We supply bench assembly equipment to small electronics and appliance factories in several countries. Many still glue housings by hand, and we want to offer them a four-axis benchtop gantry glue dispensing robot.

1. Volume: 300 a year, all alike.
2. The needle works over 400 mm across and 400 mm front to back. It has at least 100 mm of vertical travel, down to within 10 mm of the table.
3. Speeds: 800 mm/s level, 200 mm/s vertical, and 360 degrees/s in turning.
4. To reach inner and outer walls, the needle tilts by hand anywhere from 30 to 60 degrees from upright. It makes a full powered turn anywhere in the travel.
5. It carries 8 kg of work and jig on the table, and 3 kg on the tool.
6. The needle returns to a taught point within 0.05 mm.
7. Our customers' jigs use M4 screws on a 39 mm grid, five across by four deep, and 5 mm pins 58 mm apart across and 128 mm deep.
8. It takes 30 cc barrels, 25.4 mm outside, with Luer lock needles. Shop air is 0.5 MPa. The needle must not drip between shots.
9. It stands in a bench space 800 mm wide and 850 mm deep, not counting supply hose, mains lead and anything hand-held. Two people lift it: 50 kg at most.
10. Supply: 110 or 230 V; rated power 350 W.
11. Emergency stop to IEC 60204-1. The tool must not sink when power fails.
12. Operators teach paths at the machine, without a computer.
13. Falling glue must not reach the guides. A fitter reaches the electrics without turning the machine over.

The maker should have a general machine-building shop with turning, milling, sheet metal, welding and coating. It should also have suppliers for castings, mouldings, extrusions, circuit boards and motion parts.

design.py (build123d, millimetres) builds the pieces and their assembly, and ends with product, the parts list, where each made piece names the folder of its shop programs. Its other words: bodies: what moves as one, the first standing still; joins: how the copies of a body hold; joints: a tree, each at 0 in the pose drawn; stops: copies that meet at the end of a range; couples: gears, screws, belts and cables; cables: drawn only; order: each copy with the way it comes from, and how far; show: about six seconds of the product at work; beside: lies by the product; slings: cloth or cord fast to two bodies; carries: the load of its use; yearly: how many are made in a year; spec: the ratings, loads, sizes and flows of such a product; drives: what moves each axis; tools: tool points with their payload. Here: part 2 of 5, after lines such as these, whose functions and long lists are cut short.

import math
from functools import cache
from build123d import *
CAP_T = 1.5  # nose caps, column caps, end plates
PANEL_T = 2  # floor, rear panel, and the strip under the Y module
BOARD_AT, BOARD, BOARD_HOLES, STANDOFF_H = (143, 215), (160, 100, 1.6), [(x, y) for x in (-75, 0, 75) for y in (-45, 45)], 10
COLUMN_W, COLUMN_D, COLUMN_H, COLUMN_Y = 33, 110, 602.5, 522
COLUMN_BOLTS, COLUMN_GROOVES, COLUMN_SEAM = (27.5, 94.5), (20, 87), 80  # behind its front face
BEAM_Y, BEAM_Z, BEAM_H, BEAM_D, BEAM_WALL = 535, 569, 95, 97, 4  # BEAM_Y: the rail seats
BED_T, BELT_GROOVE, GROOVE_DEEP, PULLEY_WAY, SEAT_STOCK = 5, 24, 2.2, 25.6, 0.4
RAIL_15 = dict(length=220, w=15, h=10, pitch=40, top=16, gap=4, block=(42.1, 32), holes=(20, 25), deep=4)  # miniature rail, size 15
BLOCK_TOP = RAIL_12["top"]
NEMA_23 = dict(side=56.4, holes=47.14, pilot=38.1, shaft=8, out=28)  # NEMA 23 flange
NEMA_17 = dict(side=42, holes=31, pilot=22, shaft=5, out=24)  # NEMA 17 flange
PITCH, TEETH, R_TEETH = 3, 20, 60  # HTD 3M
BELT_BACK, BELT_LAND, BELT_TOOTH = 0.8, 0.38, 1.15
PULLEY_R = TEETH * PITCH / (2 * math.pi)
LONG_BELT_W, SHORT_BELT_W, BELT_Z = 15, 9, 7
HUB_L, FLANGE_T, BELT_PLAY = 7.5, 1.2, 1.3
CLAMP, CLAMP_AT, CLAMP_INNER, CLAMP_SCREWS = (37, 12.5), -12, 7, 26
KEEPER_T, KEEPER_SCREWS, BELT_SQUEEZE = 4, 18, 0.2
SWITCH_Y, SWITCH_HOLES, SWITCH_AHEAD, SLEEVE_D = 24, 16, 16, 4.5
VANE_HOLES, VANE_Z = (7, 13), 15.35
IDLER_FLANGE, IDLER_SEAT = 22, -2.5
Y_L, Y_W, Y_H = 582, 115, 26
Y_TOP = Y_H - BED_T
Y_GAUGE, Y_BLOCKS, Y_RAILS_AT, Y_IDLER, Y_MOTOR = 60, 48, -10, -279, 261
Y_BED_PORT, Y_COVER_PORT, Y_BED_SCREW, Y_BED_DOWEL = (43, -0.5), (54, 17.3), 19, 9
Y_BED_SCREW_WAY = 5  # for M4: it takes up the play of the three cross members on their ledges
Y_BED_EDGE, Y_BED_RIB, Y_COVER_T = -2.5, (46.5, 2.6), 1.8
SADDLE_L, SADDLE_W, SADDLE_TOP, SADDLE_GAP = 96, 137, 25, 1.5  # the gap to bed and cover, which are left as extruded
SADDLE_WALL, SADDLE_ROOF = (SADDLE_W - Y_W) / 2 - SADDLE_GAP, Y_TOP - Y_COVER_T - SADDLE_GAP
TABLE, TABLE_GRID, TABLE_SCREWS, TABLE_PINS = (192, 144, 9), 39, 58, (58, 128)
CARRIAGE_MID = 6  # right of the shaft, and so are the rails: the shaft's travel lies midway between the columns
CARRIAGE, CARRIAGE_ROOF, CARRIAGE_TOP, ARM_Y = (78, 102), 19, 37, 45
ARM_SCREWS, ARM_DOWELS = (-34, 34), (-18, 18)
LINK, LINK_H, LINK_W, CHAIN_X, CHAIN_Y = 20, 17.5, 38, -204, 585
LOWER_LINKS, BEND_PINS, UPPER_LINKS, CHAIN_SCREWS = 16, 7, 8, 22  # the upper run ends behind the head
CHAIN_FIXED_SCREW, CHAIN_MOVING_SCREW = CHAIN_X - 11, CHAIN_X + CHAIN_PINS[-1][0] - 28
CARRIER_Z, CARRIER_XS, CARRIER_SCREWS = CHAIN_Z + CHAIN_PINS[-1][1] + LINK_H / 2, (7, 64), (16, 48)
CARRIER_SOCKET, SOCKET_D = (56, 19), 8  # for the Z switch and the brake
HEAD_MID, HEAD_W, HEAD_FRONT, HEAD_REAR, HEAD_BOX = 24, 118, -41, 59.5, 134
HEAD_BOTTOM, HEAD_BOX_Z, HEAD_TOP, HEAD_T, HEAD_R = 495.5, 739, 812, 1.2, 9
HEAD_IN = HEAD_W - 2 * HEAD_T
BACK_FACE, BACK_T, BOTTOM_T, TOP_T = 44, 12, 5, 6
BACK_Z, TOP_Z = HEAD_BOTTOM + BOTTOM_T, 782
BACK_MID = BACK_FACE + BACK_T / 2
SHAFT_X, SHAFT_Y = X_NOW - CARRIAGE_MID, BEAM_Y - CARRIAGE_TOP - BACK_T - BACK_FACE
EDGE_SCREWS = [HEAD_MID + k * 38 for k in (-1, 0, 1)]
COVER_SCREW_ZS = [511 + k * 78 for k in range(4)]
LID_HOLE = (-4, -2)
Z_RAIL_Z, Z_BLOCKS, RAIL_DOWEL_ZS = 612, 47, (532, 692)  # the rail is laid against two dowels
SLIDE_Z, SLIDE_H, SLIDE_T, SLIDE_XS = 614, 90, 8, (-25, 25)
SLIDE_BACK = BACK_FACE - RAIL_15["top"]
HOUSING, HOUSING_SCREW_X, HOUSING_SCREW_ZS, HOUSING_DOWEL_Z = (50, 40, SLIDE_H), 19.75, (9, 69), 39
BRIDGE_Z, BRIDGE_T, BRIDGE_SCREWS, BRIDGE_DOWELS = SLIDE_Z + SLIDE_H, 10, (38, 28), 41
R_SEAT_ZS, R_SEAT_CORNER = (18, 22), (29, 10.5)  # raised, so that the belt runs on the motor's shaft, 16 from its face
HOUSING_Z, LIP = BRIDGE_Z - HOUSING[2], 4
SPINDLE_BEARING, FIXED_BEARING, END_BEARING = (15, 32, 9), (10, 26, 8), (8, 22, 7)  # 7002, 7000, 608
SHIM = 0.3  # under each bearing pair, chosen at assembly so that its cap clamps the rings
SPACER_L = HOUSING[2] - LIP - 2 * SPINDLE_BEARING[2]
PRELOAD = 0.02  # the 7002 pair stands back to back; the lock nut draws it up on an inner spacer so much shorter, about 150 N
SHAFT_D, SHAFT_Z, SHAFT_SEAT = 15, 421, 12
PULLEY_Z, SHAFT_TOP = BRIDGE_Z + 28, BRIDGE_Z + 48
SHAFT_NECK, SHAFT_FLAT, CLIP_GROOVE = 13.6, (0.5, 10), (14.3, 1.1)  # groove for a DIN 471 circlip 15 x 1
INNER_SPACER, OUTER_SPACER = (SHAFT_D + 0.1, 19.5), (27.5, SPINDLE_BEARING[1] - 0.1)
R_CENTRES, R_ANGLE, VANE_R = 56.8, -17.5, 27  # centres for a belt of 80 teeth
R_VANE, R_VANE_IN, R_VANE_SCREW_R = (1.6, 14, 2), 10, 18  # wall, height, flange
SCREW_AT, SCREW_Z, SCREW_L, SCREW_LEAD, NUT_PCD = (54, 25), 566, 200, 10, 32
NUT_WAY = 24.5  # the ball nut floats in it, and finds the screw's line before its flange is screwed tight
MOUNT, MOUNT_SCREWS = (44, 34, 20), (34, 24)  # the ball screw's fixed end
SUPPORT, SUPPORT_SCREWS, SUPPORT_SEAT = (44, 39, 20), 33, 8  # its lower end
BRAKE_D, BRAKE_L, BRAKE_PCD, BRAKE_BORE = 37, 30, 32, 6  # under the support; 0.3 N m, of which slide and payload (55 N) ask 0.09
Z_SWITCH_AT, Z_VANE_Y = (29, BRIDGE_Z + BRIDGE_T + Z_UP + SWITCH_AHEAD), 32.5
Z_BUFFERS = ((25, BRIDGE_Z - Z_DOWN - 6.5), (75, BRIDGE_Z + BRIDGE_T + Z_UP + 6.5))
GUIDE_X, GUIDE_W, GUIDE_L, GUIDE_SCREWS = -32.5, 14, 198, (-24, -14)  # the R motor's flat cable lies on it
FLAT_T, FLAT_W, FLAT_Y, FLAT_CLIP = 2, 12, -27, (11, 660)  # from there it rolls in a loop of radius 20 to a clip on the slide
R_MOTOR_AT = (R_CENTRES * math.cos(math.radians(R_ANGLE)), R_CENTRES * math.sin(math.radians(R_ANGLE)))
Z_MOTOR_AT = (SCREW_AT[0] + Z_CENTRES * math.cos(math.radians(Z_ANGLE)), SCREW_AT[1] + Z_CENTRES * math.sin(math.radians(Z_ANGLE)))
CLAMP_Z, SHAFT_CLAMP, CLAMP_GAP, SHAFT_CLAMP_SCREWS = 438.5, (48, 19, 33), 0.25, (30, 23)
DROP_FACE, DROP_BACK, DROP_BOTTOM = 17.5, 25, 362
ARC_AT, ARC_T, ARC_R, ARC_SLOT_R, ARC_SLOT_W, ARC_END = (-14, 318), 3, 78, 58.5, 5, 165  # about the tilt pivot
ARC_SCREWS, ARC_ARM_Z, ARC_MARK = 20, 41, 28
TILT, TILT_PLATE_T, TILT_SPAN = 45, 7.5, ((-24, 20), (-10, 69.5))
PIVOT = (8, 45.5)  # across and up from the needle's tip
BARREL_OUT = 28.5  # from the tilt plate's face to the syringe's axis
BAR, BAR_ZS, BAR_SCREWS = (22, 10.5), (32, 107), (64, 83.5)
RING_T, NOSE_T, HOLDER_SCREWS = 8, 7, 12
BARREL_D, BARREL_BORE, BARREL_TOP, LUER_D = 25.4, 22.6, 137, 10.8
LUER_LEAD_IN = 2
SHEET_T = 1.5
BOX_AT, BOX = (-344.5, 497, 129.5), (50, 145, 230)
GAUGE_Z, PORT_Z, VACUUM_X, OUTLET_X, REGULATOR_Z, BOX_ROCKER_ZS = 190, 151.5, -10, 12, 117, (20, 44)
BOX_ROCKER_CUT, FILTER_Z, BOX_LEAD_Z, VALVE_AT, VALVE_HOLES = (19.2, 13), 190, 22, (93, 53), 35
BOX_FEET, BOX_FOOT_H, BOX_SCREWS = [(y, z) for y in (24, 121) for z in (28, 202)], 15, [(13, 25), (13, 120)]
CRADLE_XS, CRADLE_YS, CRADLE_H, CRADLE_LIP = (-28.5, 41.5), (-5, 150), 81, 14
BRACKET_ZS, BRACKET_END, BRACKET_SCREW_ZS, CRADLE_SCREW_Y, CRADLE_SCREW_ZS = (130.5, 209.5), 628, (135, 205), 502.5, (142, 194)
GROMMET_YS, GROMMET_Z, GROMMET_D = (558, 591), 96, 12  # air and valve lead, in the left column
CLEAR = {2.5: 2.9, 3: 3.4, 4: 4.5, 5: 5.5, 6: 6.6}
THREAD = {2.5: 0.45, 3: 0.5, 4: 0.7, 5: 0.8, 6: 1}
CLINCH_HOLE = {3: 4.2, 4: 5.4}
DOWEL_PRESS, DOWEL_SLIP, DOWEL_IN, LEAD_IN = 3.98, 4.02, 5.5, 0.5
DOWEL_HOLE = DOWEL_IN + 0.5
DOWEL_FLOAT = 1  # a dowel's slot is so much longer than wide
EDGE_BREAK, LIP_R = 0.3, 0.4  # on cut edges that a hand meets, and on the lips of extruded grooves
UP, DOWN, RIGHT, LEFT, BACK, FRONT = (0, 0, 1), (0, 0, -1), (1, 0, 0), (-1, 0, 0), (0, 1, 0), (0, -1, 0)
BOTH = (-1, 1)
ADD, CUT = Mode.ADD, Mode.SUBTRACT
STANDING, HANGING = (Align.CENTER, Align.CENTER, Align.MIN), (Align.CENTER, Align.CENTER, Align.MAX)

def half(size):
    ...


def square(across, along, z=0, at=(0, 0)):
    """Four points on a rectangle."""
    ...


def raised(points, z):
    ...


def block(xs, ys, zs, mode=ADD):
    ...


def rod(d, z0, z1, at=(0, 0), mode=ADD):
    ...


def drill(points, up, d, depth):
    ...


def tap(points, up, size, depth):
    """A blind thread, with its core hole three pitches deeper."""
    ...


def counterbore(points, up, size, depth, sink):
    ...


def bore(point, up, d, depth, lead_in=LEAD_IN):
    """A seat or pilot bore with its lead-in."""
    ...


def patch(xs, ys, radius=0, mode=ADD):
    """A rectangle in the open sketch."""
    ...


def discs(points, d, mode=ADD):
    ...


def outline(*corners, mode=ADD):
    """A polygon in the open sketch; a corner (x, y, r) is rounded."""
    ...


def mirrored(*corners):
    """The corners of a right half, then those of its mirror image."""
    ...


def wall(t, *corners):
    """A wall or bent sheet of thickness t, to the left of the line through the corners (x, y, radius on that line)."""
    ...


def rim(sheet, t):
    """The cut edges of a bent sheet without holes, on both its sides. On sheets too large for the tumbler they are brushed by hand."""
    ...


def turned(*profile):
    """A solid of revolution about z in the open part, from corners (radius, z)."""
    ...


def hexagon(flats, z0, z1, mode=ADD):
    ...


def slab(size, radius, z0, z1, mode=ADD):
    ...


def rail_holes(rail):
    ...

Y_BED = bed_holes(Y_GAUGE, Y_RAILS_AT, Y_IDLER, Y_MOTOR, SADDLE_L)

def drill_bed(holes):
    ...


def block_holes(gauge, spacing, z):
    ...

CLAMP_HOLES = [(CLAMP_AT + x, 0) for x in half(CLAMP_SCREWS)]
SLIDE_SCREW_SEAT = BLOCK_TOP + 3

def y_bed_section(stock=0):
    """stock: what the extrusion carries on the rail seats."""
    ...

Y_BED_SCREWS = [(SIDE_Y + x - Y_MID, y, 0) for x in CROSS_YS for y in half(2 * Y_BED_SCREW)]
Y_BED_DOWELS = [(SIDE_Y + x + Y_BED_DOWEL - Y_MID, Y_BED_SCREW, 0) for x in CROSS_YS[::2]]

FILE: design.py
def make_y_bed():
    with BuildPart() as bed:
        extrude(Plane.YZ * y_bed_section(), Y_L / 2, both=True)
        for end in BOTH:
            drill([(end * Y_L / 2, side * Y_BED_PORT[0], Y_BED_PORT[1]) for side in BOTH], (end, 0, 0), 4, 11)
        drill_bed(Y_BED)
        drill(Y_BED_SCREWS, UP, Y_BED_SCREW_WAY, BED_T)
        slot, hole = Y_BED_DOWELS  # the rear dowel locates; the front one, on another cross member, only sets the angle
        drill([hole], UP, DOWEL_SLIP, BED_T)
        with BuildSketch():
            with Locations(slot):
                SlotCenterToCenter(DOWEL_FLOAT, DOWEL_SLIP)
        extrude(amount=-BED_T, mode=CUT)
    return bed.part


def y_cover_section():
    edge, (port_y, port_z) = Y_W / 2, Y_COVER_PORT
    with BuildSketch() as section:
        outline(*mirrored((edge - 7, Y_TOP - Y_COVER_T, 0.5), (edge - 7, port_z - 3.8, 0.5), (edge - 2, port_z - 3.8, 0.5), (edge - 2, 10.6, 0.5), (edge, 10.6, 0.5), (edge, Y_TOP, 0.8)))
        for side in BOTH:  # open screw ports
            discs([(side * port_y, port_z)], 3 - THREAD[3], CUT)
            patch((side * (edge - 8), side * port_y), (port_z - 0.7, port_z + 0.7), mode=CUT)
    return section.sketch


def make_y_cover():
    with BuildPart() as cover:
        extrude(Plane.YZ * y_cover_section(), Y_L / 2, both=True)
        for end in BOTH:
            drill([(end * Y_L / 2, side * Y_COVER_PORT[0], Y_COVER_PORT[1]) for side in BOTH], (end, 0, 0), 3, 10)
    return cover.part


def make_y_end_plate():
    with BuildPart() as plate:
        with BuildSketch(Plane.YZ):
            patch(half(Y_W), (-BED_T, Y_TOP), 1)
            discs([(side * Y_BED_PORT[0], Y_BED_PORT[1]) for side in BOTH], CLEAR[4], CUT)
            discs([(side * Y_COVER_PORT[0], Y_COVER_PORT[1]) for side in BOTH], CLEAR[3], CUT)
        extrude(amount=CAP_T / 2, both=True)
    return plate.part


def saddle_section(stock=0):
    """Over the blocks, out under the cover's skirts, and up to the table. stock: on the faces that are milled."""
    out, inner, under = SADDLE_W / 2, SADDLE_W / 2 - SADDLE_WALL, BLOCK_TOP - stock
    wing, rib, rib_top = [size + SADDLE_GAP for size in (Y_BED_EDGE, *Y_BED_RIB)]
    port, port_under = Y_W / 2 - 7 - SADDLE_GAP, Y_COVER_PORT[1] - 3.8 - SADDLE_GAP
    with BuildSketch() as section:
        outline(*mirrored((CLAMP_INNER, under), (CLAMP_INNER, 15.7, 0.5), (13, 15.7, 0.5), (13, under), (44, under), (44, rib_top, 0.5), (rib, rib_top, 0.5), (rib, wing, 0.5), (out, wing, 0.5),
                          (out, SADDLE_TOP + stock), (inner, SADDLE_TOP + stock), (inner, 4.5, 0.5), (53.5, 4.5, 0.5), (53.5, port_under, 0.5), (port, port_under, 0.5), (port, SADDLE_ROOF, 0.5)))
    return section.sketch


def make_saddle():
    with BuildPart() as saddle:
        extrude(Plane.YZ * saddle_section(), SADDLE_L / 2, both=True)
        counterbore(block_holes(Y_GAUGE, Y_BLOCKS, SADDLE_ROOF) + [(x, y, SADDLE_ROOF) for x, y in CLAMP_HOLES], UP, 3, SADDLE_ROOF - BLOCK_TOP, SADDLE_ROOF - SLIDE_SCREW_SEAT)
        tap(square(TABLE_SCREWS, SADDLE_W - SADDLE_WALL, SADDLE_TOP), UP, 5, 11)
        drill([(0, y, SADDLE_TOP) for y in half(SADDLE_W - SADDLE_WALL)], UP, DOWEL_PRESS, DOWEL_HOLE)
        tap([(-SADDLE_L / 2, SWITCH_Y + y, VANE_Z) for y in VANE_HOLES], LEFT, 2.5, 4.8)
    return saddle.part


TABLE_HOLES = [(i * TABLE_GRID, (j - 1.5) * TABLE_GRID, TABLE[2]) for i in range(-2, 3) for j in range(4)]


def make_table():
    with BuildPart() as table:
        with BuildSketch():
            RectangleRounded(*TABLE[:2], 4)
        extrude(amount=TABLE[2])
        chamfer(table.edges().group_by(Axis.Z)[-1], 1)
        drill(TABLE_HOLES, UP, 4, TABLE[2])  # M4 grid for the jig
        drill(square(*TABLE_PINS, TABLE[2]), UP, 5, TABLE[2])
        counterbore(square(SADDLE_W - SADDLE_WALL, TABLE_SCREWS, TABLE[2]), UP, 5, TABLE[2], 5.5)
        drill([(x, 0, 0) for x in half(SADDLE_W - SADDLE_WALL)], DOWN, DOWEL_SLIP, 5)
    return table.part


# ================================================================ Head

ARM_SPOTS = [(CARRIAGE_MID + x, BEAM_Z + z) for x in ARM_SCREWS for z in half(2 * ARM_Y)]
RAIL_DOWEL_SPOTS = [(-RAIL_15["w"] / 2 - 2, z) for z in RAIL_DOWEL_ZS]
EDGE_DOWELS = [((a + b) / 2, BACK_MID) for a, b in zip(EDGE_SCREWS, EDGE_SCREWS[1:])]
SUPPORT_Z = SCREW_Z - END_BEARING[2] + SUPPORT_SEAT - SUPPORT[2]
SUPPORT_SCREW_Z = SUPPORT[2] - 6
SUPPORT_SPOTS = [(SCREW_AT[0] + x, SUPPORT_Z + SUPPORT_SCREW_Z) for x in half(SUPPORT_SCREWS)]
BRAKE_HOLES = [(BRAKE_PCD / 2 * math.sin(math.radians(a)), -BRAKE_PCD / 2 * math.cos(math.radians(a)), 0) for a in (0, 120, 240)]
BRAKE_LEAD = (SCREW_AT[0], SUPPORT_Z - BRAKE_L / 2)
CARRIER_SPOTS = [(x, CARRIER_Z - 20) for x in CARRIER_SCREWS]
Z_SWITCH_SPOTS = [(Z_SWITCH_AT[0] + x, Z_SWITCH_AT[1]) for x in half(SWITCH_HOLES)]


def make_back_plate():
    def front(spots):
        return [(x, 0, z - BACK_Z) for x, z in spots]

    height = TOP_Z - BACK_Z
    with BuildPart() as plate:
        block((HEAD_MID - HEAD_IN / 2, HEAD_MID + HEAD_IN / 2), (0, BACK_T), (0, height))
        counterbore(front(ARM_SPOTS), FRONT, 4, BACK_T, 4.5)
        drill(front([(CARRIAGE_MID + x, BEAM_Z + ARM_Y) for x in ARM_DOWELS]), FRONT, DOWEL_SLIP, BACK_T)
        drill(front(RAIL_DOWEL_SPOTS), FRONT, DOWEL_PRESS, BACK_T)
        drill([(x, BACK_T / 2, height) for x, _ in EDGE_DOWELS], UP, DOWEL_PRESS, DOWEL_HOLE)
        drill(front([(0, Z_RAIL_Z + z) for z in rail_holes(RAIL_15)] + Z_SWITCH_SPOTS), FRONT, 3, BACK_T)
        drill(front([*SUPPORT_SPOTS, *CARRIER_SPOTS, *Z_BUFFERS]), FRONT, 4, BACK_T)
        drill(front([Z_SWITCH_AT, BRAKE_LEAD]), FRONT, SLEEVE_D, BACK_T)
        tap([(x, BACK_T / 2, 0) for x in EDGE_SCREWS], DOWN, 4, 9)
        tap([(x, BACK_T / 2, height) for x in EDGE_SCREWS], UP, 4, 12)
        for side in BOTH:
            tap([(HEAD_MID + side * HEAD_IN / 2, BACK_T / 2, z - BACK_Z) for z in COVER_SCREW_ZS], (side, 0, 0), 4, 8.5)
    return plate.part


def make_bottom_plate():
    left, right, front, back = HEAD_MID - HEAD_IN / 2 + 0.3, HEAD_MID + HEAD_IN / 2 - 0.3, HEAD_FRONT + HEAD_T + 0.3, BACK_FACE + BACK_T
    with BuildPart() as plate:
        with BuildSketch():
            outline((left, front, HEAD_R - 1.5), (right, front, HEAD_R - 1.5), (right, back, 1), (left, back, 1))
            discs([(0, 0)], 22, CUT)
            discs([(x, BACK_MID) for x in EDGE_SCREWS], CLEAR[4], CUT)
        extrude(amount=BOTTOM_T)
    return plate.part


Z_MOTOR_HOLES = square(NEMA_23["holes"], NEMA_23["holes"], at=Z_MOTOR_AT)


def make_top_plate():  # holds the ball screw's bearings down, and carries the Z motor, and on its arm the R motor's socket
    with BuildPart() as plate:
        with BuildSketch():
            outline((-29, -36, 3), (8, -36, 3), (8, 6, 6), (79, 6, 3), (79, 58, 3), (52, 58, 6), (52, Z_MOTOR_AT[1] + 32, 4), (-11, Z_MOTOR_AT[1] + 32, 4), (-11, 66, 6), (-29, 57, 3))
            discs(EDGE_DOWELS, DOWEL_SLIP, CUT)
            discs([(x, FLAT_Y) for x in GUIDE_SCREWS], 4, CUT)
            discs([LID_HOLE], SOCKET_D + 0.2, CUT)
            discs([(x, BACK_MID) for x in EDGE_SCREWS] + square(*MOUNT_SCREWS, at=SCREW_AT), CLEAR[4], CUT)
            discs([SCREW_AT], 22, CUT)
            with Locations(Z_MOTOR_AT):
                SlotCenterToCenter(3, NEMA_23["pilot"] + 0.3, rotation=90, mode=CUT)
            with Locations(*Z_MOTOR_HOLES):
                SlotCenterToCenter(3, CLEAR[4], rotation=90, mode=CUT)
        extrude(amount=TOP_T)
    return plate.part


def make_screw_mount():  # for the ball screw's pair of angular contact bearings; it is screwed tight with the slide run up to it
    with BuildPart() as mount:
        with BuildSketch():
            RectangleRounded(*MOUNT[:2], 3)
        extrude(amount=-MOUNT[2])
        bore((0, 0, 0), UP, FIXED_BEARING[1], 2 * FIXED_BEARING[2] + SHIM)
        drill([(0, 0, 0)], UP, 22, MOUNT[2])
        tap(square(*MOUNT_SCREWS), UP, 4, 12)
    return mount.part


SUPPORT_FRONT = BACK_FACE - SCREW_AT[1] - SUPPORT[1]


def make_screw_support():  # steadies the ball screw's lower end, and carries the brake; it is screwed tight with the slide run down to it
    with BuildPart() as support:
        block(half(SUPPORT[0]), (SUPPORT_FRONT, SUPPORT_FRONT + SUPPORT[1]), (0, SUPPORT[2]))
        bore((0, 0, SUPPORT[2]), UP, END_BEARING[1] - 0.01, SUPPORT_SEAT)
        drill([(0, 0, 0)], DOWN, 19, SUPPORT[2])
        drill([(x, SUPPORT_FRONT, SUPPORT_SCREW_Z) for x in half(SUPPORT_SCREWS)], FRONT, CLEAR[4], SUPPORT[1])
        tap(BRAKE_HOLES, DOWN, 2.5, 6.5)
    return support.part


Z_BLOCK_SPOTS = [(x, SLIDE_H / 2 + middle + z) for middle in half(Z_BLOCKS) for x in half(RAIL_15["holes"][1]) for z in half(RAIL_15["holes"][0])]
HOUSING_SPOTS = [(x, z) for x in half(2 * HOUSING_SCREW_X) for z in HOUSING_SCREW_ZS]


def make_z_slide():
    rise = HOUSING_Z - SLIDE_Z
    with BuildPart() as slide:
        with BuildSketch(Plane.XZ):
            patch(SLIDE_XS, (0, SLIDE_H), 2)
        extrude(amount=-SLIDE_T)
        counterbore([(x, 0, z) for x, z in Z_BLOCK_SPOTS], FRONT, 3, SLIDE_T, 3.3)
        drill([(x, 0, rise + z) for x, z in HOUSING_SPOTS], FRONT, 4, SLIDE_T)
        drill([(x, 0, rise + HOUSING_DOWEL_Z) for x in half(2 * HOUSING_SCREW_X)], FRONT, DOWEL_PRESS, SLIDE_T)
    return slide.part


def make_spindle_housing():  # both bearing seats are one bore
    with BuildPart() as housing:
        Box(*HOUSING, align=STANDING)
        bore((0, 0, HOUSING[2]), UP, SPINDLE_BEARING[1], HOUSING[2] - LIP + SHIM)
        drill([(0, 0, LIP)], UP, 27.5, LIP)
        counterbore([(x, -HOUSING[1] / 2, z) for x, z in HOUSING_SPOTS], FRONT, 4, HOUSING[1], 7)
        drill([(x, HOUSING[1] / 2, HOUSING_DOWEL_Z) for x in half(2 * HOUSING_SCREW_X)], BACK, DOWEL_SLIP, 8)
        tap(square(*BRIDGE_SCREWS, HOUSING[2]), UP, 4, 9)
        drill([(x, 0, HOUSING[2]) for x in half(BRIDGE_DOWELS)], UP, DOWEL_PRESS, DOWEL_HOLE)
        tap([(HOUSING_SCREW_X, -HOUSING[1] / 2, FLAT_CLIP[1] - HOUSING_Z)], FRONT, 3, 7)
    return housing.part


NUT_HOLES = square(NUT_PCD / math.sqrt(2), NUT_PCD / math.sqrt(2), at=SCREW_AT)
R_SWITCH_HOLES = [(0, y - VANE_R, BRIDGE_T) for y in half(SWITCH_HOLES)]
R_MOTOR_HOLES = square(NEMA_17["holes"], NEMA_17["holes"], R_SEAT_ZS[1], R_MOTOR_AT)


def make_bridge_plate():  # caps the spindle's bearings, and carries the ball nut and the R motor
    (left, back), right, front = R_SEAT_CORNER, 79, -39
    with BuildPart() as plate:
        with BuildSketch():
            outline((-25, front, 6), (right, front, 7), (right, 42, 2), (11, 42, 2), (11, SLIDE_BACK, 6), (-25, SLIDE_BACK, 2))
            discs([(0, 0)], 27.5, CUT)
            discs([(x, 0) for x in half(BRIDGE_DOWELS)], DOWEL_SLIP, CUT)
        extrude(amount=BRIDGE_T)
        with BuildSketch(Plane.XY.offset(BRIDGE_T)):  # the R motor's seat, with slots to tension its belt
            outline((left, front), (right, front, 7), (right, back), (left, back, 3))
            with Locations(R_MOTOR_AT):
                SlotCenterToCenter(3, NEMA_17["pilot"] + 0.3, mode=CUT)
            with Locations(*[point[:2] for point in R_MOTOR_HOLES]):
                SlotCenterToCenter(3, CLEAR[3], mode=CUT)
        extrude(amount=R_SEAT_ZS[1] - BRIDGE_T)
        with BuildSketch():
            outline((left + 2.5, front - 1), (right + 1, front - 1), (right + 1, back - 5), (left + 2.5, back - 5, 6))
        extrude(amount=R_SEAT_ZS[0], mode=CUT)
        bore((*SCREW_AT, 0), DOWN, NUT_WAY, BRIDGE_T)
        drill(NUT_HOLES, DOWN, 4, BRIDGE_T)
        counterbore(square(*BRIDGE_SCREWS, BRIDGE_T), UP, 4, BRIDGE_T, 4.5)
        drill(R_SWITCH_HOLES, UP, 3, BRIDGE_T)
        drill([(0, -VANE_R, BRIDGE_T)], UP, SLEEVE_D, BRIDGE_T)
        drill([(Z_SWITCH_AT[0] - x, Z_VANE_Y, BRIDGE_T) for x in VANE_HOLES], UP, 2.5, BRIDGE_T)
    return plate.part


R_VANE_HOLES = [(R_VANE_SCREW_R / math.sqrt(2), side * R_VANE_SCREW_R / math.sqrt(2)) for side in BOTH]


def make_r_vane():  # half a turn long: the switch is dark on one side of zero and light on the other, so R always homes back the way it came
    thick, high, flange = R_VANE
    with BuildPart() as vane:
        turned((R_VANE_IN, 0), (VANE_R + thick / 2, 0), (VANE_R + thick / 2, high), (VANE_R - thick / 2, high), (VANE_R - thick / 2, flange), (R_VANE_IN, flange))
        split(bisect_by=Plane.YZ)
        drill(raised(R_VANE_HOLES, flange), UP, CLEAR[2.5], flange)
    return vane.part


def make_lead_guide():
    with BuildPart() as guide:
        with BuildSketch(Plane.XZ):
            wall(SHEET_T, (GUIDE_SCREWS[1] + 6, SHEET_T), (GUIDE_X, SHEET_T, 2 * SHEET_T), (GUIDE_X, -GUIDE_L))
        extrude(amount=GUIDE_W / 2, both=True)
        drill([(x, 0, SHEET_T) for x in GUIDE_SCREWS], UP, CLEAR[4], SHEET_T)
    return guide.part


CLIP_Z = HOUSING_Z + LIP - SHAFT_Z
SHAFT_THREAD = (BRIDGE_Z - SHAFT_Z - 1, BRIDGE_Z - SHAFT_Z + 7)  # M15 x 1 for the lock nut


def make_shaft():
    length, shoulder, neck = SHAFT_TOP - SHAFT_Z, PULLEY_Z - SHAFT_Z, SHAFT_THREAD[1]
    r, root, tip, edge = SHAFT_D / 2, CLIP_GROOVE[0] / 2, SHAFT_SEAT / 2, (SHAFT_D - SHAFT_NECK) / 2
    with BuildPart() as shaft:
        turned((0, 0), (r - edge, 0), (r, edge), (r, CLIP_Z - CLIP_GROOVE[1]), (root, CLIP_Z - CLIP_GROOVE[1]), (root, CLIP_Z), (r, CLIP_Z), (r, neck - edge), (r - edge, neck), (r - edge, shoulder),
               (tip, shoulder), (tip, length - edge), (tip - edge, length), (0, length))
        block((SHAFT_SEAT / 2 - SHAFT_FLAT[0], SHAFT_SEAT), half(SHAFT_SEAT), (length - SHAFT_FLAT[1], length), CUT)  # flat for the pulley's first set screw
    return shaft.part


def sleeve(bore_d, outside, length):
    with BuildPart() as tube:
        rod(outside, 0, length)
        rod(bore_d, 0, length, mode=CUT)
        chamfer(tube.edges().filter_by(GeomType.CIRCLE), 0.3)
    return tube.part


def make_inner_spacer():
    return sleeve(*INNER_SPACER, SPACER_L - PRELOAD)


def make_outer_spacer():
    return sleeve(*OUTER_SPACER, SPACER_L)


def make_head_cover(brushed=True):
    side = HEAD_W / 2
    with BuildPart() as cover:
        with BuildSketch():
            wall(HEAD_T, (-side, HEAD_REAR), (-side, HEAD_FRONT, HEAD_R), (side, HEAD_FRONT, HEAD_R), (side, HEAD_REAR))
        extrude(amount=HEAD_TOP - HEAD_BOTTOM)
        if brushed:
            chamfer(rim(cover, HEAD_T), EDGE_BREAK)
        for end in BOTH:
            drill([(end * side, BACK_MID, z - HEAD_BOTTOM) for z in COVER_SCREW_ZS], (end, 0, 0), CLEAR[4], HEAD_T)
    return cover.part


def make_head_lid():  # with the box over the Z belt; it is welded to the cover, and the seams are ground flush
    side, low, bend, relief = HEAD_W / 2, HEAD_BOX_Z - HEAD_TOP, 2 * HEAD_T, 3
    with BuildPart() as lid:
        with BuildSketch():
            wall(HEAD_T, (side, HEAD_REAR), (side, HEAD_BOX, bend), (-side, HEAD_BOX, bend), (-side, HEAD_REAR))
        extrude(amount=low)
        block(half(HEAD_W), (HEAD_BOX - relief, HEAD_BOX), (-relief, 0), CUT)
        with BuildSketch(Plane.YZ):
            wall(HEAD_T, (HEAD_BOX, low), (HEAD_BOX, 0, bend), (HEAD_REAR, 0))
        extrude(amount=side - relief, both=True)
        with BuildSketch():
            patch(half(HEAD_IN - 0.4), (HEAD_REAR - 1, HEAD_BOX - relief))
            outline((HEAD_IN / 2, HEAD_REAR - 1), (-HEAD_IN / 2, HEAD_REAR - 1), *[(x, HEAD_FRONT + HEAD_T, HEAD_R - HEAD_T) for x in half(HEAD_IN)])
        extrude(amount=-HEAD_T)
        drill([(LID_HOLE[0] - HEAD_MID, LID_HOLE[1], 0)], UP, SOCKET_D + 4, HEAD_T)  # the R motor's plug comes in from outside, so the cover lifts off alone
    return lid.part


CARRIER_CHAIN_HOLES = [(CHAIN_MOVING_SCREW - SHAFT_X, CHAIN_Y - SHAFT_Y - BACK_FACE - BACK_T + y, PANEL_T) for y in half(CHAIN_SCREWS)]


def make_chain_carrier():  # behind the head
    reach = CARRIER_CHAIN_HOLES[1][1] + 8
    with BuildPart() as carrier:
        with BuildSketch(Plane.YZ.offset(CARRIER_XS[0])):
            wall(PANEL_T, (reach, PANEL_T), (0, PANEL_T, 2 * PANEL_T), (0, -28))
        extrude(amount=CARRIER_XS[1] - CARRIER_XS[0])
        drill([(x, PANEL_T, z - CARRIER_Z) for x, z in CARRIER_SPOTS], BACK, CLEAR[4], PANEL_T)
        drill([(*CARRIER_SOCKET, PANEL_T)], UP, SOCKET_D + 0.2, PANEL_T)
        drill(CARRIER_CHAIN_HOLES, UP, CLEAR[4], PANEL_T)
    return carrier.part


# ================================================================ Tool

SHAFT_CLAMP_HOLES = [(x, z) for x in half(SHAFT_CLAMP_SCREWS[0]) for z in half(SHAFT_CLAMP_SCREWS[1])]


def make_shaft_clamp():
    with BuildPart() as clamp:
        block(half(SHAFT_CLAMP[0]), (-SHAFT_CLAMP[1], -CLAMP_GAP), half(SHAFT_CLAMP[2]))
        rod(SHAFT_D, *half(SHAFT_CLAMP[2]), mode=CUT)
        counterbore([(x, -SHAFT_CLAMP[1], z) for x, z in SHAFT_CLAMP_HOLES], FRONT, 4, SHAFT_CLAMP[1], 4.5)
    return clamp.part


ARC_SCREW_Z = ARC_AT[1] + ARC_SLOT_R

def make_drop_bracket():
    top = SHAFT_CLAMP[2] / 2
    with BuildPart() as bracket:
        block(half(SHAFT_CLAMP[0]), (CLAMP_GAP, DROP_BACK), (-top, top))
        block(half(SHAFT_CLAMP[0]), (DROP_FACE, DROP_BACK), (DROP_BOTTOM - CLAMP_Z, -top))
        rod(SHAFT_D, -top, top, mode=CUT)
        tap([(x, CLAMP_GAP, z) for x, z in SHAFT_CLAMP_HOLES], FRONT, 4, 13)
        drill([(x, DROP_FACE, ARC_SCREW_Z - CLAMP_Z) for x in half(ARC_SCREWS)], FRONT, 4, DROP_BACK - DROP_FACE)
    return bracket.part


def make_arc_plate():
    arm, tab = 73, 83
    with BuildPart() as plate:
        with BuildSketch(Plane.XZ):
            with BuildLine():
                bow = CenterArc((0, 0), ARC_R, 90, 75)
                TangentArc(bow @ 1, (-50, -9), tangent=bow % 1)
                Polyline((-50, -9), (13, -10), (17, ARC_ARM_Z), (arm, ARC_ARM_Z), (arm, 53), (tab, 53), (tab, 66), (arm, 66), (arm, ARC_R), (0, ARC_R))
            make_face()
            for corners, radius in (([(arm, ARC_ARM_Z), (arm, ARC_R), (13, -10)], 4), ([(tab, 53), (tab, 66)], 2.5), ([(17, ARC_ARM_Z), (arm, 53), (arm, 66)], 1)):
                fillet([vertices().sort_by_distance((*corner, 0))[0] for corner in corners], radius)
            SlotArc(Edge.make_circle(ARC_SLOT_R, start_angle=90, end_angle=ARC_END), ARC_SLOT_W, mode=CUT)
            with Locations((27, ARC_SLOT_R)):
                SlotCenterToCenter(54, ARC_SLOT_W, mode=CUT)
            discs([(33, ARC_SLOT_R + y) for y in half(23)] + [(tab - 5, 59.5)], 5.5, CUT)
            discs([(0, 0)], 5.04, CUT)  # the tilt pivot
        extrude(amount=ARC_T)
        block((ARC_MARK - 0.1, ARC_MARK + 0.1), (-ARC_T, 0.3 - ARC_T), (ARC_ARM_Z, ARC_R), CUT)  # the engraved line by which it is set
    return plate.part


TILT_ROW = [(17, z - PIVOT[1]) for z in (45.5, 65, 84.5, 104)]


def make_tilt_plate():
    with BuildPart() as plate:
        with BuildSketch(Plane.XZ):
            patch(*TILT_SPAN, 3)
            discs([(x - PIVOT[0], z) for x, z in TILT_ROW], 3, CUT)
            discs([(0, 0), (0, ARC_SLOT_R)] + [(-PIVOT[0], z - PIVOT[1]) for z in BAR_SCREWS], 4, CUT)
        extrude(amount=TILT_PLATE_T)
    return plate.part


HOLDER_HOLES = [(x, BARREL_OUT - BAR[1] / 2) for x in half(HOLDER_SCREWS)]


def make_holder_bar():
    with BuildPart() as bar:
        block(half(BAR[0]), (BARREL_OUT - BAR[1], BARREL_OUT), BAR_ZS)
        counterbore([(0, BARREL_OUT - BAR[1], z) for z in BAR_SCREWS], FRONT, 4, BAR[1], 4.5)
        tap([(x, y, BAR_ZS[0]) for x, y in HOLDER_HOLES], DOWN, 3, 8)
        tap([(x, y, BAR_ZS[1]) for x, y in HOLDER_HOLES], UP, 3, 8)
    return bar.part


def make_barrel_ring():
    with BuildPart() as ring:
        with BuildSketch():
            outline(*mirrored((BAR[0] / 2, BARREL_OUT), (16, 20), (16, -9), (6, -19)))
        extrude(amount=RING_T)
        bore((0, 0, RING_T), UP, BARREL_D + 0.3, RING_T)
        counterbore([(x, y, RING_T) for x, y in HOLDER_HOLES], UP, 3, RING_T, 3.2)
        drill([(0, -19, RING_T / 2)], FRONT, 4, 8)
    return ring.part


def make_nose_plate():
    with BuildPart() as plate:
        with BuildSketch():
            outline(*mirrored((BAR[0] / 2, BARREL_OUT), (BAR[0] / 2, -5), (5, -11)))
        extrude(amount=-NOSE_T)
        bore((0, 0, 0), UP, LUER_D + 0.3, NOSE_T, LUER_LEAD_IN)
        counterbore([(x, y, -NOSE_T) for x, y in HOLDER_HOLES], DOWN, 3, NOSE_T, 3.2)
        drill([(0, -11, -NOSE_T / 2)], FRONT, 4, 8)
    return plate.part


# ================================================================ Regulator box

BOX_SIDE, BEND_R = BOX[0] / 2, 2 * SHEET_T
VALVE_SCREWS = [(VALVE_AT[0] + y, VALVE_AT[1] + 9) for y in half(VALVE_HOLES)]


def make_box_tray():  # right side, front and back; its flanges take the cover
    inner, low, high, flange = SHEET_T + 0.5 - BOX_SIDE, SHEET_T, BOX[2] - SHEET_T, (12, BOX[1] - 12)
    with BuildPart() as tray:
        with BuildSketch(Plane.XY.offset(low + 0.5)):
            wall(SHEET_T, (inner, 0), (BOX_SIDE, 0, BEND_R), (BOX_SIDE, BOX[1], BEND_R), (inner, BOX[1]))
        extrude(amount=high - low - 1)
        for zs in ((0, low + 4.5), (high - 4.5, BOX[2])):  # bend reliefs
            block((BOX_SIDE - SHEET_T, BOX_SIDE), (flange[0] - 2, flange[1] + 2), zs, CUT)
        with BuildSketch(Plane.XZ.offset(-flange[0])):
            wall(SHEET_T, (6, low), (BOX_SIDE, low, BEND_R), (BOX_SIDE, high, BEND_R), (6, high))
        extrude(amount=flange[0] - flange[1])
        for x, z, d in ((0, GAUGE_Z, 36.2), (VACUUM_X, PORT_Z, 10.2), (OUTLET_X, PORT_Z, 12.2), (0, REGULATOR_Z, 30.2)):
            drill([(x, 0, z)], FRONT, d, SHEET_T)
        for z in BOX_ROCKER_ZS:
            block(half(BOX_ROCKER_CUT[0]), (0, SHEET_T), (z - BOX_ROCKER_CUT[1] / 2, z + BOX_ROCKER_CUT[1] / 2), CUT)
        drill([(0, BOX[1], FILTER_Z)], BACK, 12.2, SHEET_T)
        drill([(0, BOX[1], BOX_LEAD_Z)], BACK, GROMMET_D, SHEET_T)
        drill([(BOX_SIDE, y, z) for y, z in BOX_FEET + VALVE_SCREWS], RIGHT, CLINCH_HOLE[3], SHEET_T)
        drill([(x, y, high) for x, y in BOX_SCREWS], UP, CLINCH_HOLE[3], SHEET_T)
        drill([(x, y, low) for x, y in BOX_SCREWS], DOWN, CLINCH_HOLE[3], SHEET_T)
    return tray.part


def make_box_cover(brushed=True):
    with BuildPart() as cover:
        with BuildSketch(Plane.XZ.offset(3)):
            wall(SHEET_T, (BOX_SIDE, BOX[2]), (-BOX_SIDE, BOX[2], BEND_R), (-BOX_SIDE, 0, BEND_R), (BOX_SIDE, 0))
        extrude(amount=-BOX[1] - 4)
        if brushed:
            chamfer(rim(cover, SHEET_T), EDGE_BREAK)
        drill([(x, y, BOX[2]) for x, y in BOX_SCREWS], UP, CLEAR[3], BOX[2])
    return cover.part


def make_cradle():
    (left, right), (front, back), top = CRADLE_XS, CRADLE_YS, CRADLE_H - SHEET_T
    with BuildPart() as cradle:
        with BuildSketch(Plane.XZ.offset(-front - 5)):
            wall(SHEET_T, (left, top), (left, -SHEET_T, BEND_R), (right, -SHEET_T, BEND_R), (right, top))
        extrude(amount=front + 5 - back)
        with BuildSketch(Plane.XY.offset(3)):  # a lip in front of each side
            wall(SHEET_T, (left, front + 6), (left, front, BEND_R), (left + CRADLE_LIP, front))
            wall(SHEET_T, (right - 2 * CRADLE_LIP, front), (right, front, BEND_R), (right, front + 6))
        extrude(amount=top - 3)
        drill([(x, y, 0) for x, y in BOX_SCREWS], UP, CLEAR[3], SHEET_T)
        drill([(right, CRADLE_SCREW_Y - BOX_AT[1], z - BOX_AT[2]) for z in CRADLE_SCREW_ZS], RIGHT, CLINCH_HOLE[4], SHEET_T)
    return cradle.part


def make_box_bracket():  # wraps the left column; its origin is the column's inner front edge
    with BuildPart() as bracket:
        with BuildSketch():
            wall(SHEET_T, (0, BRACKET_END - COLUMN_Y), (0, 0, SHEET_T), (-COLUMN_W, 0, BEND_R), (-COLUMN_W, BOX_AT[1] + CRADLE_YS[0] + 2 - COLUMN_Y))
        extrude(amount=BRACKET_ZS[1] - BRACKET_ZS[0])
        drill([(SHEET_T, y, z - BRACKET_ZS[0]) for y in COLUMN_GROOVES for z in BRACKET_SCREW_ZS], RIGHT, CLEAR[4], SHEET_T)
        drill([(SHEET_T - COLUMN_W, CRADLE_SCREW_Y - COLUMN_Y, z - BRACKET_ZS[0]) for z in CRADLE_SCREW_ZS], RIGHT, CLEAR[4], SHEET_T)
    return bracket.part


# ================================================================ Bought: screws and small parts

SCREW_HEADS = {"ISO4762": {2.5: (4.5, 2.5), 3: (5.5, 3), 4: (7, 4), 5: (8.5, 5), 6: (10, 6)}, "ISO7380": {3: (5.7, 1.65), 4: (7.6, 2.2), 5: (9.5, 2.75)}, "ISO7045": {4: (8, 3.1)}}


@cache
def make_screw(standard):
    kind, size = standard.split(" M")
    d, length = [float(number) for number in size.split("x")]
    across, high = SCREW_HEADS[kind][d] if kind in SCREW_HEADS else (d, 0)
    with BuildPart() as screw:
        if kind == "ISO7380":
            with BuildSketch(Plane.XZ):
                with BuildLine():
                    Polyline((0.27 * across, high), (0, high), (0, 0), (across / 2, 0), (across / 2, 0.15 * high))
                    SagittaArc((0.27 * across, high), (across / 2, 0.15 * high), 0.11 * high)
                make_face()
            revolve(axis=Axis.Z)
        elif high:
            turned((0, 0), (across / 2, 0), (across / 2, high, (0.55 if kind == "ISO7045" else 0.1) * high), (0, high))
        rod(d, -length, 0)
        if kind == "ISO7045":
            block(half(d), half(0.9), (high - 1.8, high), CUT)
            block(half(0.9), half(d), (high - 1.8, high), CUT)
        else:
            hexagon({"ISO4762": 0.8, "ISO7380": 0.62, "ISO4026": 0.5}[kind] * d, high - 0.36 * d, high, CUT)
    return screw.part


def make_nut(d, flats, height):
    with BuildPart() as nut:
        hexagon(flats, 0, height)
        rod(d, 0, height, mode=CUT)
    return nut.part


def make_ring(bore_d, outside, length):
    """A washer, a shim, a sleeve or a round nut."""
    with BuildPart() as ring:
        turned((bore_d / 2, 0), (outside / 2, 0), (outside / 2, length), (bore_d / 2, length))
    return ring.part


def make_dowel(length):
    with BuildPart() as dowel:
        rod(4, 0, length)
        chamfer(dowel.edges().filter_by(GeomType.CIRCLE), 0.4)
    return dowel.part


def make_slot_nut():  # for a size 6 T-slot
    with BuildPart() as nut:
        block(half(17), half(10.6), (-5, 0))
        block(half(17), half(5.9), (0, 0.9))
        rod(6, -5, 0.9, mode=CUT)
    return nut.part


def make_clinch_nut(d):
    shank, (across, high) = CLINCH_HOLE[d] / 2, {3: (6.3, 1.5), 4: (7.9, 2)}[d]
    with BuildPart() as nut:
        turned((d / 2, -0.9), (shank, -0.9), (shank, 0), (across / 2, 0), (across / 2, high), (d / 2, high))
    return nut.part


def make_circlip(groove, outside, thick):  # DIN 471
    with BuildPart() as clip:
        turned((groove / 2, -thick), (outside / 2, -thick), (outside / 2, 0), (groove / 2, 0))
        block((0, outside), half(1.5), (-thick, 0), CUT)
    return clip.part


def make_lock_nut():  # KM 2
    with BuildPart() as nut:
        turned((SHAFT_D / 2, 0), (10.2, 0), (12.5, 1.3), (12.5, 5), (SHAFT_D / 2, 5))
        with PolarLocations(12.5, 4):
            Box(4, 4, 5, align=STANDING, mode=CUT)
    return nut.part


def make_rubber_foot(base, tip, height, stud, stud_l):
    """Bonded to its stud."""
    with BuildPart() as stop:
        turned((0, -stud_l), (stud / 2, -stud_l), (stud / 2, 0), (base / 2, 0), (tip / 2, height, 1), (tip / 4, height), (tip / 4, height - 2), (0, height - 2))
    return stop.part


def make_grommet(panel):
    with BuildPart() as grommet:
        groove = GROMMET_D / 2
        turned((4, 1.5), (7.5, 1.5, 0.7), (7.5, 0), (groove, 0), (groove, -panel), (groove + 0.7, -panel), (groove - 0.5, -panel - 2), (4, -panel - 2))
    return grommet.part


def make_flat_clip():  # for the R motor's flat cable; its origin is under its screw
    slot = FLAT_CLIP[0] - HOUSING_SCREW_X
    with BuildPart() as clip:
        block((slot, 4), half(8), (0, 2))
        block((slot - 3, slot + 3), half(8), (0, FLAT_W + 3))
        block((slot - FLAT_T / 2, slot + FLAT_T / 2), half(8), (1, FLAT_W + 1), CUT)
        rod(CLEAR[3], 0, 2, mode=CUT)
    return clip.part


HEAD_PLUG_L, SOCKET_IN = 26, 10


def make_head_socket():  # M8 circular connector, IEC 61076-2-104
    with BuildPart() as socket:
        hexagon(10, 0, 2)
        turned((0, -SOCKET_IN), (SOCKET_D / 2, -SOCKET_IN), (SOCKET_D / 2, 2), (2.95, 2), (2.95, 3.6), (3.25, 3.6), (3.25, 8.5), (2.9, 9), (0, 9))
    return socket.part


def make_head_plug():
    with BuildPart() as plug:
        turned((3.3, 2), (5, 2), (5, HEAD_PLUG_L - 8), (3.6, HEAD_PLUG_L), (0, HEAD_PLUG_L), (0, 9), (3.3, 9), (3.3, 3.6), (3, 3.6), (3, 2.8))
    return plug.part


def make_lead_sleeve():  # under a home switch, and behind the brake
    with BuildPart() as sleeve:
        turned((1.5, -BRIDGE_T), (SLEEVE_D / 2, -BRIDGE_T), (SLEEVE_D / 2, 0), (1.5, 0))
    return sleeve.part


def make_pivot_screw():
    with BuildPart() as screw:
        turned((0, -ARC_T - 7), (2, -ARC_T - 7), (2, -ARC_T), (2.49, -ARC_T), (2.49, 0.05), (4.5, 0.05), (4.5, 3.5, 0.3), (0, 3.5))
        hexagon(2.5, 1.5, 3.5, CUT)
    return screw.part


def make_standoff(height, flats):
    """Male and female M3: under the board, and beside each D socket."""
    with BuildPart() as post:
        hexagon(flats, 0, height)
        rod(3, -6, 0)
        rod(3, 0.6 if height < STANDOFF_H else 3, height, mode=CUT)
    return post.part



RAIL_SINK = 4.5


def rail_outline(rail, play=0):
    w, h = rail["w"] / 2 + play, rail["h"]
    return mirrored((w, -play), (w, 0.45 * h - play), (w - 1, 0.62 * h), (w, 0.8 * h - play), (w, h + play))


def make_rail(rail):
    with BuildPart() as bar:
        with BuildSketch(Plane.YZ):
            outline(*rail_outline(rail))
        extrude(amount=rail["length"] / 2, both=True)
        holes = [(x, 0, rail["h"]) for x in rail_holes(rail)]
        drill(holes, UP, 3.5, rail["h"])
        drill(holes, UP, 6, RAIL_SINK)
    return bar.part


def make_rail_block(rail):
    length, width = rail["block"]
    with BuildPart() as runner:
        block(half(length - 13), half(width), (rail["gap"], rail["top"]))
        block(half(length), half(width - 0.8), (rail["gap"], rail["top"] - 0.5))  # end caps and wipers
        with BuildSketch(Plane.YZ):
            outline(*rail_outline(rail, 0.05))
        extrude(amount=length / 2, both=True, mode=CUT)
        drill(square(*rail["holes"], rail["top"]), UP, 3, rail["deep"])
    return runner.part


MOTOR_PLUG_L = 8


def motor_socket(frame, length):
    """Where the plug meets a motor."""
    return (-frame["side"] / 2 - 7, -12 if frame is NEMA_17 else 0, 5.5 - length)


def make_motor_case(frame, length):
    side, holes = frame["side"], square(frame["holes"], frame["holes"])
    with BuildPart() as case:
        slab((side, side), 4, -length, 0)
        rod(frame["pilot"], 0, 1.6)
        if frame is NEMA_17:
            drill(holes, UP, 3, 4.5)
        else:
            drill(holes, UP, 5.1, 5)
            with BuildSketch(Plane.XY.offset(-5)):  # room for the screw heads behind the flange
                with GridLocations(frame["holes"] + 10, frame["holes"] + 10, 2, 2):
                    RectangleRounded(19.6, 19.6, 4.8)
            extrude(amount=5 - length, mode=CUT)
        x, y, z = motor_socket(frame, length)
        block((x, -side / 2), (y - 5, y + 5), (z - 4.5, z + 4.5))
        block((x, x + 4), (y - 4, y + 4), (z - 3, z + 3), CUT)
        rod(frame["shaft"] + 0.1, -12, 1.6, mode=CUT)
    return case.part


def make_motor_plug():
    with BuildPart() as plug:
        block((-MOTOR_PLUG_L, 0), half(10), half(9))
        block((0, 4), half(8), half(6))
    return plug.part


def make_motor_shaft(frame):
    with BuildPart() as shaft:
        rod(frame["shaft"], -11.95, frame["out"])
        block((frame["shaft"] / 2 - 0.5, frame["shaft"]), half(frame["shaft"]), (3, frame["out"]), CUT)
    return shaft.part


def pitch_radius(teeth):
    return teeth * PITCH / (2 * math.pi)


def wheel_section(teeth):
    with BuildSketch() as section:
        Circle(pitch_radius(teeth) - BELT_LAND)
        with PolarLocations(pitch_radius(teeth) - BELT_LAND - 0.28, teeth):
            Circle(1, mode=CUT)
    return section.sketch


def flange_z(belt_w):
    return (belt_w + BELT_PLAY) / 2 + FLANGE_T


def pulley_hub(teeth):
    return 24 if teeth == R_TEETH else 18


def pulley_screws(teeth, bore_d, belt_w):
    """Two M4 set screws a quarter turn apart, the first on the shaft's flat: their length, and for each its way out and the middle of its top face."""
    length, z = 6 if teeth == R_TEETH else 5, -flange_z(belt_w) - HUB_L / 2
    return length, [(out, (out[0] * (tip + length), out[1] * (tip + length), z)) for out, tip in ((RIGHT, bore_d / 2 - 0.5), (BACK if teeth == R_TEETH else FRONT, bore_d / 2))]


def make_pulley(teeth, bore_d, belt_w):
    """The origin is in the middle of the belt; the hub is below."""
    end, hub = flange_z(belt_w), pulley_hub(teeth)
    with BuildPart() as pulley:
        extrude(wheel_section(teeth), end - FLANGE_T, both=True)
        for side in BOTH:
            rod(round(2 * pitch_radius(teeth)) + 4, side * end, side * (end - FLANGE_T))
        rod(hub, -end - HUB_L, -end)
        rod(bore_d, -end - HUB_L, end, mode=CUT)
        for out, (_, _, z) in pulley_screws(teeth, bore_d, belt_w)[1]:
            drill([(out[0] * hub / 2, out[1] * hub / 2, z)], out, 4, hub / 2)
        if teeth == R_TEETH:
            drill(raised(R_VANE_HOLES, end), UP, 2.5, 5)
    return pulley.part


IDLER_SLEEVE = (5.05, 9, 11.5)
IDLER_ZS = (IDLER_SEAT + 1, IDLER_SEAT + 1 + IDLER_SLEEVE[2])  # its sleeve stands on a washer


def make_idler_wheel():
    end = (LONG_BELT_W + BELT_PLAY) / 2
    with BuildPart() as wheel:
        extrude(Plane.XY.offset(BELT_Z) * wheel_section(TEETH), end, both=True)
        for side in BOTH:
            rod(IDLER_FLANGE, BELT_Z + side * end, BELT_Z + side * (end + 0.8))
        rod(IDLER_SLEEVE[1] + 0.1, *IDLER_ZS, mode=CUT)
        rod(10.6, IDLER_SEAT, IDLER_ZS[0] + 0.1, mode=CUT)
        rod(10.6, IDLER_ZS[1] - 0.1, 2 * BELT_Z - IDLER_SEAT, mode=CUT)
    return wheel.part


def belt_run(teeth, centres, turn):
    """A belt from a wheel of so many teeth, turned so far, to one of 20: the lean and length of a run, the first tooth's place on it, and the small wheel's turn."""
    big = pitch_radius(teeth)
    lean = math.asin((big - PULLEY_R) / centres)
    run = centres * math.cos(lean)
    first = (math.pi / 2 - lean - math.radians(turn)) * big % PITCH
    return lean, run, first, math.degrees(math.pi / 2 - lean - (first - run) / PULLEY_R) % (360 / TEETH)


def make_belt(teeth, centres, turn, width, clamp=None):
    """clamp: where the punched ends of an open belt meet."""
    lean, run, first, _ = belt_run(teeth, centres, turn)
    big, wrap = pitch_radius(teeth), PULLEY_R * (math.pi - 2 * lean)
    length = 2 * run + wrap + big * (math.pi + 2 * lean)

    def point(along, out):
        along %= length
        if along < run + wrap:  # the upper run, then round the small wheel
            angle, short = math.pi / 2 - lean - max(along - run, 0) / PULLEY_R, max(run - along, 0)
            x, radius = centres, PULLEY_R + out
        else:  # the lower run, then round the big wheel
            angle, short = lean - math.pi / 2 - max(along - 2 * run - wrap, 0) / big, max(2 * run + wrap - along, 0)
            x, radius = 0, big + out
        return x + radius * math.cos(angle) - short * math.sin(angle), radius * math.sin(angle) + short * math.cos(angle)

    tooth = ((-0.95, 0), (-0.5, BELT_TOOTH), (0.5, BELT_TOOTH), (0.95, 0))
    back = [point(along, BELT_BACK) for along in (0, run, run + wrap / 2, run + wrap, 2 * run + wrap, (2 * run + wrap + length) / 2)]
    inside = [point(first + k * PITCH + along, -BELT_LAND - deep) for k in range(round(length / PITCH)) for along, deep in tooth]
    with BuildLine() as outside:
        Line(*back[:2])
        ThreePointArc(*back[1:4])
        Line(*back[3:5])
        ThreePointArc(*back[4:], back[0])
    section = Face(outside.wire(), [Wire.make_polygon(inside)])
    with BuildPart() as belt:
        extrude(Pos(0, 0, -width / 2) * section, width, UP, clean=False)
        if clamp:
            drill([(clamp + x, PULLEY_R + BELT_BACK, 0) for x in half(KEEPER_SCREWS)], BACK, CLEAR[3], 3)
    return belt.part


def make_inner_ring(bearing):
    return make_ring(bearing[0], bearing[0] + 0.32 * (bearing[1] - bearing[0]), bearing[2])


def make_outer_ring(bearing):
    """With its balls and both shields."""
    bore_d, outside, width = bearing
    shield, race = (bore_d + 0.32 * (outside - bore_d)) / 2 + 0.05, outside / 2 - 0.14 * (outside - bore_d)
    with BuildPart() as ring:
        turned((shield, 0.3), (race, 0.3), (race, 0), (outside / 2, 0), (outside / 2, width), (race, width), (race, width - 0.3), (shield, width - 0.3))
    return ring.part


SCREW_JOURNAL, SCREW_END, BALL_NUT_L = 23, 40, 40


def make_ball_screw():
    clip, tail, end = -END_BEARING[2], BRAKE_BORE / 2, SUPPORT_Z - SCREW_Z - 13
    with BuildPart() as screw:
        turned((0, end), (tail - 0.5, end), (tail, end + 0.5), (tail, -10), (4, -10), (4, clip - 0.9), (3.8, clip - 0.9), (3.8, clip), (4, clip), (4, 0), (6, 0), (6, SCREW_L), (5, SCREW_L),
               (5, SCREW_L + SCREW_JOURNAL - 0.5), (4, SCREW_L + SCREW_JOURNAL - 0.5), (4, SCREW_L + SCREW_END), (0, SCREW_L + SCREW_END))
        block((3.5, 4), half(8), (SCREW_L + SCREW_JOURNAL, SCREW_L + SCREW_END), CUT)
        block((tail - 0.5, tail), half(BRAKE_BORE), (end, end + 12), CUT)  # the flat that drives the brake's disc
    return screw.part


def make_ball_nut():
    with BuildPart() as nut:
        with BuildSketch():
            Circle(20)
            Rectangle(40, 30, mode=Mode.INTERSECT)
            discs([(x - SCREW_AT[0], y - SCREW_AT[1]) for x, y, _ in NUT_HOLES], CLEAR[4], CUT)
        extrude(amount=-10)
        rod(24, 0, BALL_NUT_L - 10)
        rod(12, -10, BALL_NUT_L - 10, mode=CUT)
    return nut.part


def make_brake():  # springs close it, and its coil opens it; it has a steel flange of its own, and hangs from that
    with BuildPart() as brake:
        turned((5.75, 0), (BRAKE_D / 2, 0), (BRAKE_D / 2, -BRAKE_L, 0.5), (5.75, -BRAKE_L), (5.75, -7.05), (13.5, -7.05), (13.5, -2.95), (5.75, -2.95))
        drill(BRAKE_HOLES, UP, CLEAR[2.5], BRAKE_L)
    return brake.part


def make_brake_disc():
    with BuildPart() as disc:
        rod(26, -7, -3)
        rod(10.5, -11, -3)
        with BuildSketch():
            Circle(BRAKE_BORE / 2 + 0.01)
            patch((BRAKE_BORE / 2 - 0.49, BRAKE_BORE), half(BRAKE_BORE), mode=CUT)
        extrude(amount=-11, mode=CUT)
    return disc.part


SWITCH_BASE = 3


def make_home_switch():
    with BuildPart() as switch:
        block(half(8), half(SWITCH_HOLES + 6), (0, SWITCH_BASE))
        block(half(8), half(10), (0, 14))
        block(half(8), half(3.6), (SWITCH_BASE, 14), CUT)
        drill([(0, y, SWITCH_BASE) for y in half(SWITCH_HOLES)], UP, 3.2, SWITCH_BASE)
    return switch.part


CHAIN_WALL = 1.5
